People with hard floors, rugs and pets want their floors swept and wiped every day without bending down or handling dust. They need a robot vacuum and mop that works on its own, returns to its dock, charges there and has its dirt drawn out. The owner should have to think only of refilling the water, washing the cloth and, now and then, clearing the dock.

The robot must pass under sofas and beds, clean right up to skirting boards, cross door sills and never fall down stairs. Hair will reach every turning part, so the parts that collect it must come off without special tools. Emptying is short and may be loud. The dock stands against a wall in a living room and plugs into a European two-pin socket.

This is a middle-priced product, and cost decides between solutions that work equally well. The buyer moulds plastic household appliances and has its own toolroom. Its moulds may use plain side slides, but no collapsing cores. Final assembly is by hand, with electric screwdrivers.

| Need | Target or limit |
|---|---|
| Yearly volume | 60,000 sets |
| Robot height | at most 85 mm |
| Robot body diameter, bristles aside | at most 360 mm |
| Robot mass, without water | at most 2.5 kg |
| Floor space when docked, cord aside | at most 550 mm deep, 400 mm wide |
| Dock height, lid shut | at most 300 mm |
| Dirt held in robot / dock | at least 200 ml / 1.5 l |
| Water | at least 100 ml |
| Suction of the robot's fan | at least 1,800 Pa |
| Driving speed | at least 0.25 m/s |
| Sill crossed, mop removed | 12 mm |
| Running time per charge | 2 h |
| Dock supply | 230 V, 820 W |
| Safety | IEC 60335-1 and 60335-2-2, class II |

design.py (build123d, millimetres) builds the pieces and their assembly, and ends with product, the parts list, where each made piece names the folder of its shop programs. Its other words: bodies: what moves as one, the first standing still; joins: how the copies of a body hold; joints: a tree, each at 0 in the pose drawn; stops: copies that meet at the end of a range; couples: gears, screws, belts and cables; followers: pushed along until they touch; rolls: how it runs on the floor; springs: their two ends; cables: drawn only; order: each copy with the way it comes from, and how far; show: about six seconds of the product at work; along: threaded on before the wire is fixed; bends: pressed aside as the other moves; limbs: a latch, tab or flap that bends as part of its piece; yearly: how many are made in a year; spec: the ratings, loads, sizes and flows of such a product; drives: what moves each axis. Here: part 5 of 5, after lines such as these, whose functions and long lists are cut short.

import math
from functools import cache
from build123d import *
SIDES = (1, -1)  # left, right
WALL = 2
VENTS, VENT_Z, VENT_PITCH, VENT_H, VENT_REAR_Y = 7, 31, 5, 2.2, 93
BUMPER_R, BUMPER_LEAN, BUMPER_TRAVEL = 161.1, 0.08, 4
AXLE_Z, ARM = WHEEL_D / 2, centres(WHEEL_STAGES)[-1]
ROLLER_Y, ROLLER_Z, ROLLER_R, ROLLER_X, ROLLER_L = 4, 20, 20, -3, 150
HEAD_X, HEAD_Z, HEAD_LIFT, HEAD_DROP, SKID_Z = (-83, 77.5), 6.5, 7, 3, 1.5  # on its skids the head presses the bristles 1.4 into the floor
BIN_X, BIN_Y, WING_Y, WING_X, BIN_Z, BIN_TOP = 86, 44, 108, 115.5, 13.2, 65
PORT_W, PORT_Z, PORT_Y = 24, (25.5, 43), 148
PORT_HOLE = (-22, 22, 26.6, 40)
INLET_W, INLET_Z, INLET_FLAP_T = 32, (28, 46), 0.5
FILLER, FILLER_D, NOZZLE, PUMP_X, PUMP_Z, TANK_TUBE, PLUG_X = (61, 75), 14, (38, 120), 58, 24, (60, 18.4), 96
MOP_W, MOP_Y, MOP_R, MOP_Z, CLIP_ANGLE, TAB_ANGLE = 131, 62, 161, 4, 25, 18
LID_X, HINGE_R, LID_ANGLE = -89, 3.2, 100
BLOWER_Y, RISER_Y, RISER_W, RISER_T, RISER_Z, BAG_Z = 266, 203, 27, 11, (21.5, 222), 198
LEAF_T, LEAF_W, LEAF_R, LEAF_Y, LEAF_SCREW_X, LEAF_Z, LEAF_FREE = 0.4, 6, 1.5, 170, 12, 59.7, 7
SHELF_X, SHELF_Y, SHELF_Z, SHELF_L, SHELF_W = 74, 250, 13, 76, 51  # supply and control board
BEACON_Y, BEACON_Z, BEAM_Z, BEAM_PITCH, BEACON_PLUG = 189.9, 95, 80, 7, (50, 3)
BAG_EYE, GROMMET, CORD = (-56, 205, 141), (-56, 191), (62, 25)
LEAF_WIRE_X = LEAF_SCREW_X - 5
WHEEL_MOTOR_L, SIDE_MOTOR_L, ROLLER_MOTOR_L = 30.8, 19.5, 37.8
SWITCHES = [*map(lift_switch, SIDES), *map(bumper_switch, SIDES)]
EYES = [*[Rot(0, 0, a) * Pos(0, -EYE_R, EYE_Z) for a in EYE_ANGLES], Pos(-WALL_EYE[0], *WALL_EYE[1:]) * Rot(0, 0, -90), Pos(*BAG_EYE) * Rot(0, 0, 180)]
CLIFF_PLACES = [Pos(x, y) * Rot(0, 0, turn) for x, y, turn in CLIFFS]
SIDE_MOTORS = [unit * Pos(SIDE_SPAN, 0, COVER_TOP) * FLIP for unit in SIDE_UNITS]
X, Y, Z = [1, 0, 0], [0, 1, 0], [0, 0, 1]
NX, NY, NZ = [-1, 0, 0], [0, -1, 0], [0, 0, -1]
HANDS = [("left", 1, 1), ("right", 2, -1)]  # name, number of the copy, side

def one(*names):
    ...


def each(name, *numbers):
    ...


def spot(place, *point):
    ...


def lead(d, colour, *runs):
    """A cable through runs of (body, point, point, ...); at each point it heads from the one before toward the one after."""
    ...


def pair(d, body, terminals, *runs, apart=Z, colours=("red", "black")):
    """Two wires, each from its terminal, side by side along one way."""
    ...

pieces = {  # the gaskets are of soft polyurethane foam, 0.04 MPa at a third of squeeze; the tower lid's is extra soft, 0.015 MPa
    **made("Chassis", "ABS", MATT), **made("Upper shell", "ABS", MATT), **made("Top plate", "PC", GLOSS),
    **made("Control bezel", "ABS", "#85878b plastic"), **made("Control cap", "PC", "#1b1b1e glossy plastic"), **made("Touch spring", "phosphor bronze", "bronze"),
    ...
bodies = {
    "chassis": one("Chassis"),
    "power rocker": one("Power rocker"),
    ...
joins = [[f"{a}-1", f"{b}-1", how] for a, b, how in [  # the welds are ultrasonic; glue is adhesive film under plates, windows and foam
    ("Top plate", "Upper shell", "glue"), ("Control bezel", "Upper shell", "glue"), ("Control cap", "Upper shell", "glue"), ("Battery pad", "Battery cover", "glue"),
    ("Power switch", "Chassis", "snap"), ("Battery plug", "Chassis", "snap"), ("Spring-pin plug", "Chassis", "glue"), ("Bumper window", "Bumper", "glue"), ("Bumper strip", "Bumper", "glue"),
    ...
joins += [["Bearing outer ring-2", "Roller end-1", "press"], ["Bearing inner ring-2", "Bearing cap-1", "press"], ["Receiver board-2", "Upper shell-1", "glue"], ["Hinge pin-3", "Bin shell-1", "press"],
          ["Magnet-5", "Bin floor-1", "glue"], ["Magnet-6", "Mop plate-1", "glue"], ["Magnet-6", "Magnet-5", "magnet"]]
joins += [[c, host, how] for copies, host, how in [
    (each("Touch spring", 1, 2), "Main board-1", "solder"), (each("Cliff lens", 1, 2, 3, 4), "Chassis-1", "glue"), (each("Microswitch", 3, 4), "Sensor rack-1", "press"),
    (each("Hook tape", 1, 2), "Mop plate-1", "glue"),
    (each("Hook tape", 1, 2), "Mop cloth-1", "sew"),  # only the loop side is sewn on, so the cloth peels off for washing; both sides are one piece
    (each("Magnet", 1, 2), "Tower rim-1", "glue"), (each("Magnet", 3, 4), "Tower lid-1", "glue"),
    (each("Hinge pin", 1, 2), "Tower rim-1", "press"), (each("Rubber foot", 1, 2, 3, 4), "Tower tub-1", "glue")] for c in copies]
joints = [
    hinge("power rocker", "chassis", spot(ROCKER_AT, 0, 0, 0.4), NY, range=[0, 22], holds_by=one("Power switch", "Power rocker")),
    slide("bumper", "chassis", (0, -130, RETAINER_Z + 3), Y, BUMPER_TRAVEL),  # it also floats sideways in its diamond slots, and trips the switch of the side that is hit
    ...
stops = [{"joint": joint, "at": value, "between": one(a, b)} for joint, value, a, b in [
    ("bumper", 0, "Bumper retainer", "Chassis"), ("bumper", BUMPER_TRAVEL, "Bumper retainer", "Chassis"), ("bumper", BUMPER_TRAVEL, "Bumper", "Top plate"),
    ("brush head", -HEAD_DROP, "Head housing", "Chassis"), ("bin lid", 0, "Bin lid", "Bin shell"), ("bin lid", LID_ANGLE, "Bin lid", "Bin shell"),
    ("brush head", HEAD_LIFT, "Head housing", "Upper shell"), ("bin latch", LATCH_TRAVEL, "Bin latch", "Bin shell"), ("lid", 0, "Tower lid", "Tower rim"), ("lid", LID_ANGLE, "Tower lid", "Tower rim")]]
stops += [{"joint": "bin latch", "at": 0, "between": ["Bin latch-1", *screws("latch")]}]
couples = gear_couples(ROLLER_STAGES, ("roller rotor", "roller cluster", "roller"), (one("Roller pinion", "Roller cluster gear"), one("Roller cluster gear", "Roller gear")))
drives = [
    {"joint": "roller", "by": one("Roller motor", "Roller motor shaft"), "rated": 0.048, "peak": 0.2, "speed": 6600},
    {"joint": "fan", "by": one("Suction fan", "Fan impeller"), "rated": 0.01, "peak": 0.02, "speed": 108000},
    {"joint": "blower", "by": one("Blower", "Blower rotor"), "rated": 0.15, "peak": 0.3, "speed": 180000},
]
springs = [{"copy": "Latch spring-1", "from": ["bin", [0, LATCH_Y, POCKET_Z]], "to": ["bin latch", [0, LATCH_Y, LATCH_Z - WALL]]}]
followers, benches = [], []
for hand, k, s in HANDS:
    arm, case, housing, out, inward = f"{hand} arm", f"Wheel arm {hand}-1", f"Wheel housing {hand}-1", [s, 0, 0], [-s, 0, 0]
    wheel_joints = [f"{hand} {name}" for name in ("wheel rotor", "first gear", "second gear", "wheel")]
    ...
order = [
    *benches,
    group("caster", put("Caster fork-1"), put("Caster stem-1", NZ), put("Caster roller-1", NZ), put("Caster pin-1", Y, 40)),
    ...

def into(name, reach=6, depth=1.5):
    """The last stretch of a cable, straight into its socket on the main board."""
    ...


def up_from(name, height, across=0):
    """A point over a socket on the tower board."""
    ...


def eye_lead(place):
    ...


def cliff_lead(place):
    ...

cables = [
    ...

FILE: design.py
    *pair(1.6, "tower", [up_from("supply in", 10, s * 4) for s in SIDES],
          ("tower", (69, 270, 42), (60, 286, 70), (46, 299, 78.5), (0, 303, 78.5), (-46, 299, 78.5), (-62, 292, 64), (-SHELF_X, 285, 34), (-SHELF_X, 284, 24)), apart=Y, colours=("brown", "blue")),
    *pair(2, "tower", [up_from("blower", 10, s * 4) for s in SIDES], ("tower", (68, 256, 44), (58, 261, 71), (48, 264, 79), (30, BLOWER_Y, 79)), apart=Y, colours=("brown", "blue")),
    *pair(1.4, "tower", [up_from("supply out", 6, -s) for s in SIDES], ("tower", (53, 231, 31), (44, 223, 39), (0, 222, 40), (-44, 222, 40), (-64, 219, 40), (-SHELF_X, 216, 32), (-SHELF_X, 216, 24)), apart=Y),
    lead(1.4, "red", ("tower", up_from("contacts", 6, -1), (60, 212, 36), (42, 192, 51), (35, 181, 52), (34, 175, 52.3), (22, 173.5, 54), (9, 173, 56), (LEAF_WIRE_X, LEAF_Y + 0.6, LEAF_Z))),
    lead(1.4, "black", ("tower", up_from("contacts", 6, 1), (62, 210, 38), (42, 189, 56), (0, 186, 56), (-28, 186, 53), (-35, 180, 52), (-34, 175, 52.3), (-22, 173.5, 54), (-9, 173, 56),
                        (-LEAF_WIRE_X, LEAF_Y + 0.6, LEAF_Z))),
    lead(3, "grey", ("tower", up_from("beacon", 6), (77, 214, 45), (74, 194, 85), (62, 186, 97), (BEACON_PLUG[0], BEACON_Y - 2.5, BEACON_Z + BEACON_PLUG[1]))),
    lead(1.6, "grey", ("tower", eye_lead(EYES[6]), (-60, 198, 153), (*GROMMET, 146), (*GROMMET, 137), (*GROMMET, 130), (*GROMMET, 122), (-52, 208, 90), (-25, 222, 72), (60, 222, 58), (90, 226, 38), up_from("bag", 6))),
]
for hand, k, s in HANDS:
    own = lambda *points: [(s * x, y, z) for x, y, z in points]
    harness = [*own((22, -126, 60)), *into(f"{hand} sensors", 5)]
    cables += [
        lead(2.4, "grey", (f"{hand} arm", *own((90.2, -ARM - 2, 41.3))), ("chassis", *own((90, -68, 44), (89, -78, 54)), *into(f"{hand} wheel", 8))),
        *pair(1, "chassis", [spot(SWITCHES[k - 1], x, -4.5, 3.5 if s < 0 else 2.3) for x in (-5.08, 0)], ("chassis", *own((110, -33, 65), (98, -52, 63), (88, -76, 62)), *into(f"{hand} wheel", 7))),
        *pair(1.2, "chassis", [spot(SIDE_MOTORS[k - 1], s * x, 0, -SIDE_MOTOR_L - 2.5) for x in (13.3, -13.3)],  # the right motor is poled the other way round, so both brushes sweep inward
              ("chassis", *own((63, -103, 51), (63, -112, 55)), *into(f"{hand} brush", 4)), apart=NX),
        *pair(1, "chassis", [spot(SWITCHES[k + 1], x, -5, 2.9) for x in (-5.08, 0)], ("chassis", *own((82, -109, 45), (77, -110, 58), (66, -116, 63), (45, -122, 62)), *harness), apart=X),
        lead(1.6, "grey", ("chassis", cliff_lead(CLIFF_PLACES[k - 1]), *own((37, -130, 31.3), (38, -122, 36), (37, -121, 50), (32, -124, 58)), *harness)),
        lead(1.6, "grey", ("chassis", cliff_lead(CLIFF_PLACES[k + 1]), *own((145, -16, 40), (143, -12, 58), (138, -14, 66.5), (131, -21, 67.8), (120, -29, 66.5), (104, -35, 65), (98, -50, 65), (92, -85, 65),
                                                                           (79, -108, 65), (45, -122, 63)), *harness)),
        lead(1.6, "grey", ("chassis", eye_lead(EYES[k]), *own((55, -123, 60), (38, -124, 61)), *harness)),
        lead(1.6, "grey", ("chassis", eye_lead(EYES[k + 2]), *own((98, -94, 60), (74, -114, 62), (45, -124, 62)), *harness)),
    ]

limbs = [  # the flaps hang from their glued upper edges and lift in the air stream
    {"name": "inlet flap", "of": "Inlet flap-1", "box": [[-40, 20, -1], [40, INLET_Z[1], 2]], "at": [0, BIN_Y + WALL + INLET_FLAP_T, INLET_Z[1]], "axis": X, "range": [0, 60]},
    {"name": "port flap", "of": "Port flap-1", "box": [[-30, 20, -1], [30, PORT_HOLE[3], 2]], "at": [0, PORT_Y + 0.5, PORT_HOLE[3]], "axis": X, "range": [0, 60]},
]

product = {
    "name": "Robot vacuum and mop with self-emptying dock",
    "yearly": 60000,
    "pieces": pieces, "bodies": bodies, "joins": joins, "joints": joints, "stops": stops, "couples": couples, "followers": followers,
    "drives": drives, "limbs": limbs, "springs": springs, "cables": cables, "order": order,
    "bends": [[tuft, "Base plate-1"] for tuft in each("Bristle tuft", *range(1, 7))] + [one("Inlet seal", "Bin shell")],
    "rolls": {"along": NY, "wheels": [["left wheel", "Tyre-1"], ["right wheel", "Tyre-2"]]},
    "show": [
        {"move": {"blower": 3600}, "seconds": 0.7, "steady": True},
        {"move": {"roll": 420, "tower": 420, "left side brush": 1080, "right side brush": 1080, "roller": 2880, "fan": 3600, "caster swivel": -90}, "seconds": 2.6},
        {"move": {"bumper": BUMPER_TRAVEL, "brush head": HEAD_LIFT, "lid": LID_ANGLE}, "seconds": 0.9},
        {"move": {"roll": 0, "tower": 0, "bumper": 0, "brush head": 0, "lid": 0, "left side brush": 1800, "right side brush": 1800, "roller": 5040, "caster swivel": 0}, "seconds": 2.2},
    ],
    "spec": {
        "grams": 4700,
        "volts": 230, "watts": 820, "run_hours": 2,
        "flows": [{"of": "air", "in": [0, ROLLER_Y - 12, HEAD_Z - 1], "out": [-140, 55, VENT_Z + 4 * VENT_PITCH], "open": {"inlet flap": 60}, "bore": 2},  # one of the seven vents
                  {"of": "air", "in": [0, PORT_Y - 10, 35], "out": [0, RISER_Y + 30, BAG_Z], "open": {"port flap": 60}, "bore": 5},
                  {"of": "water", "in": [60, 60, 20], "out": [22, NOZZLE[1], MOP_Z + 1], "bore": 1}],
    },
}
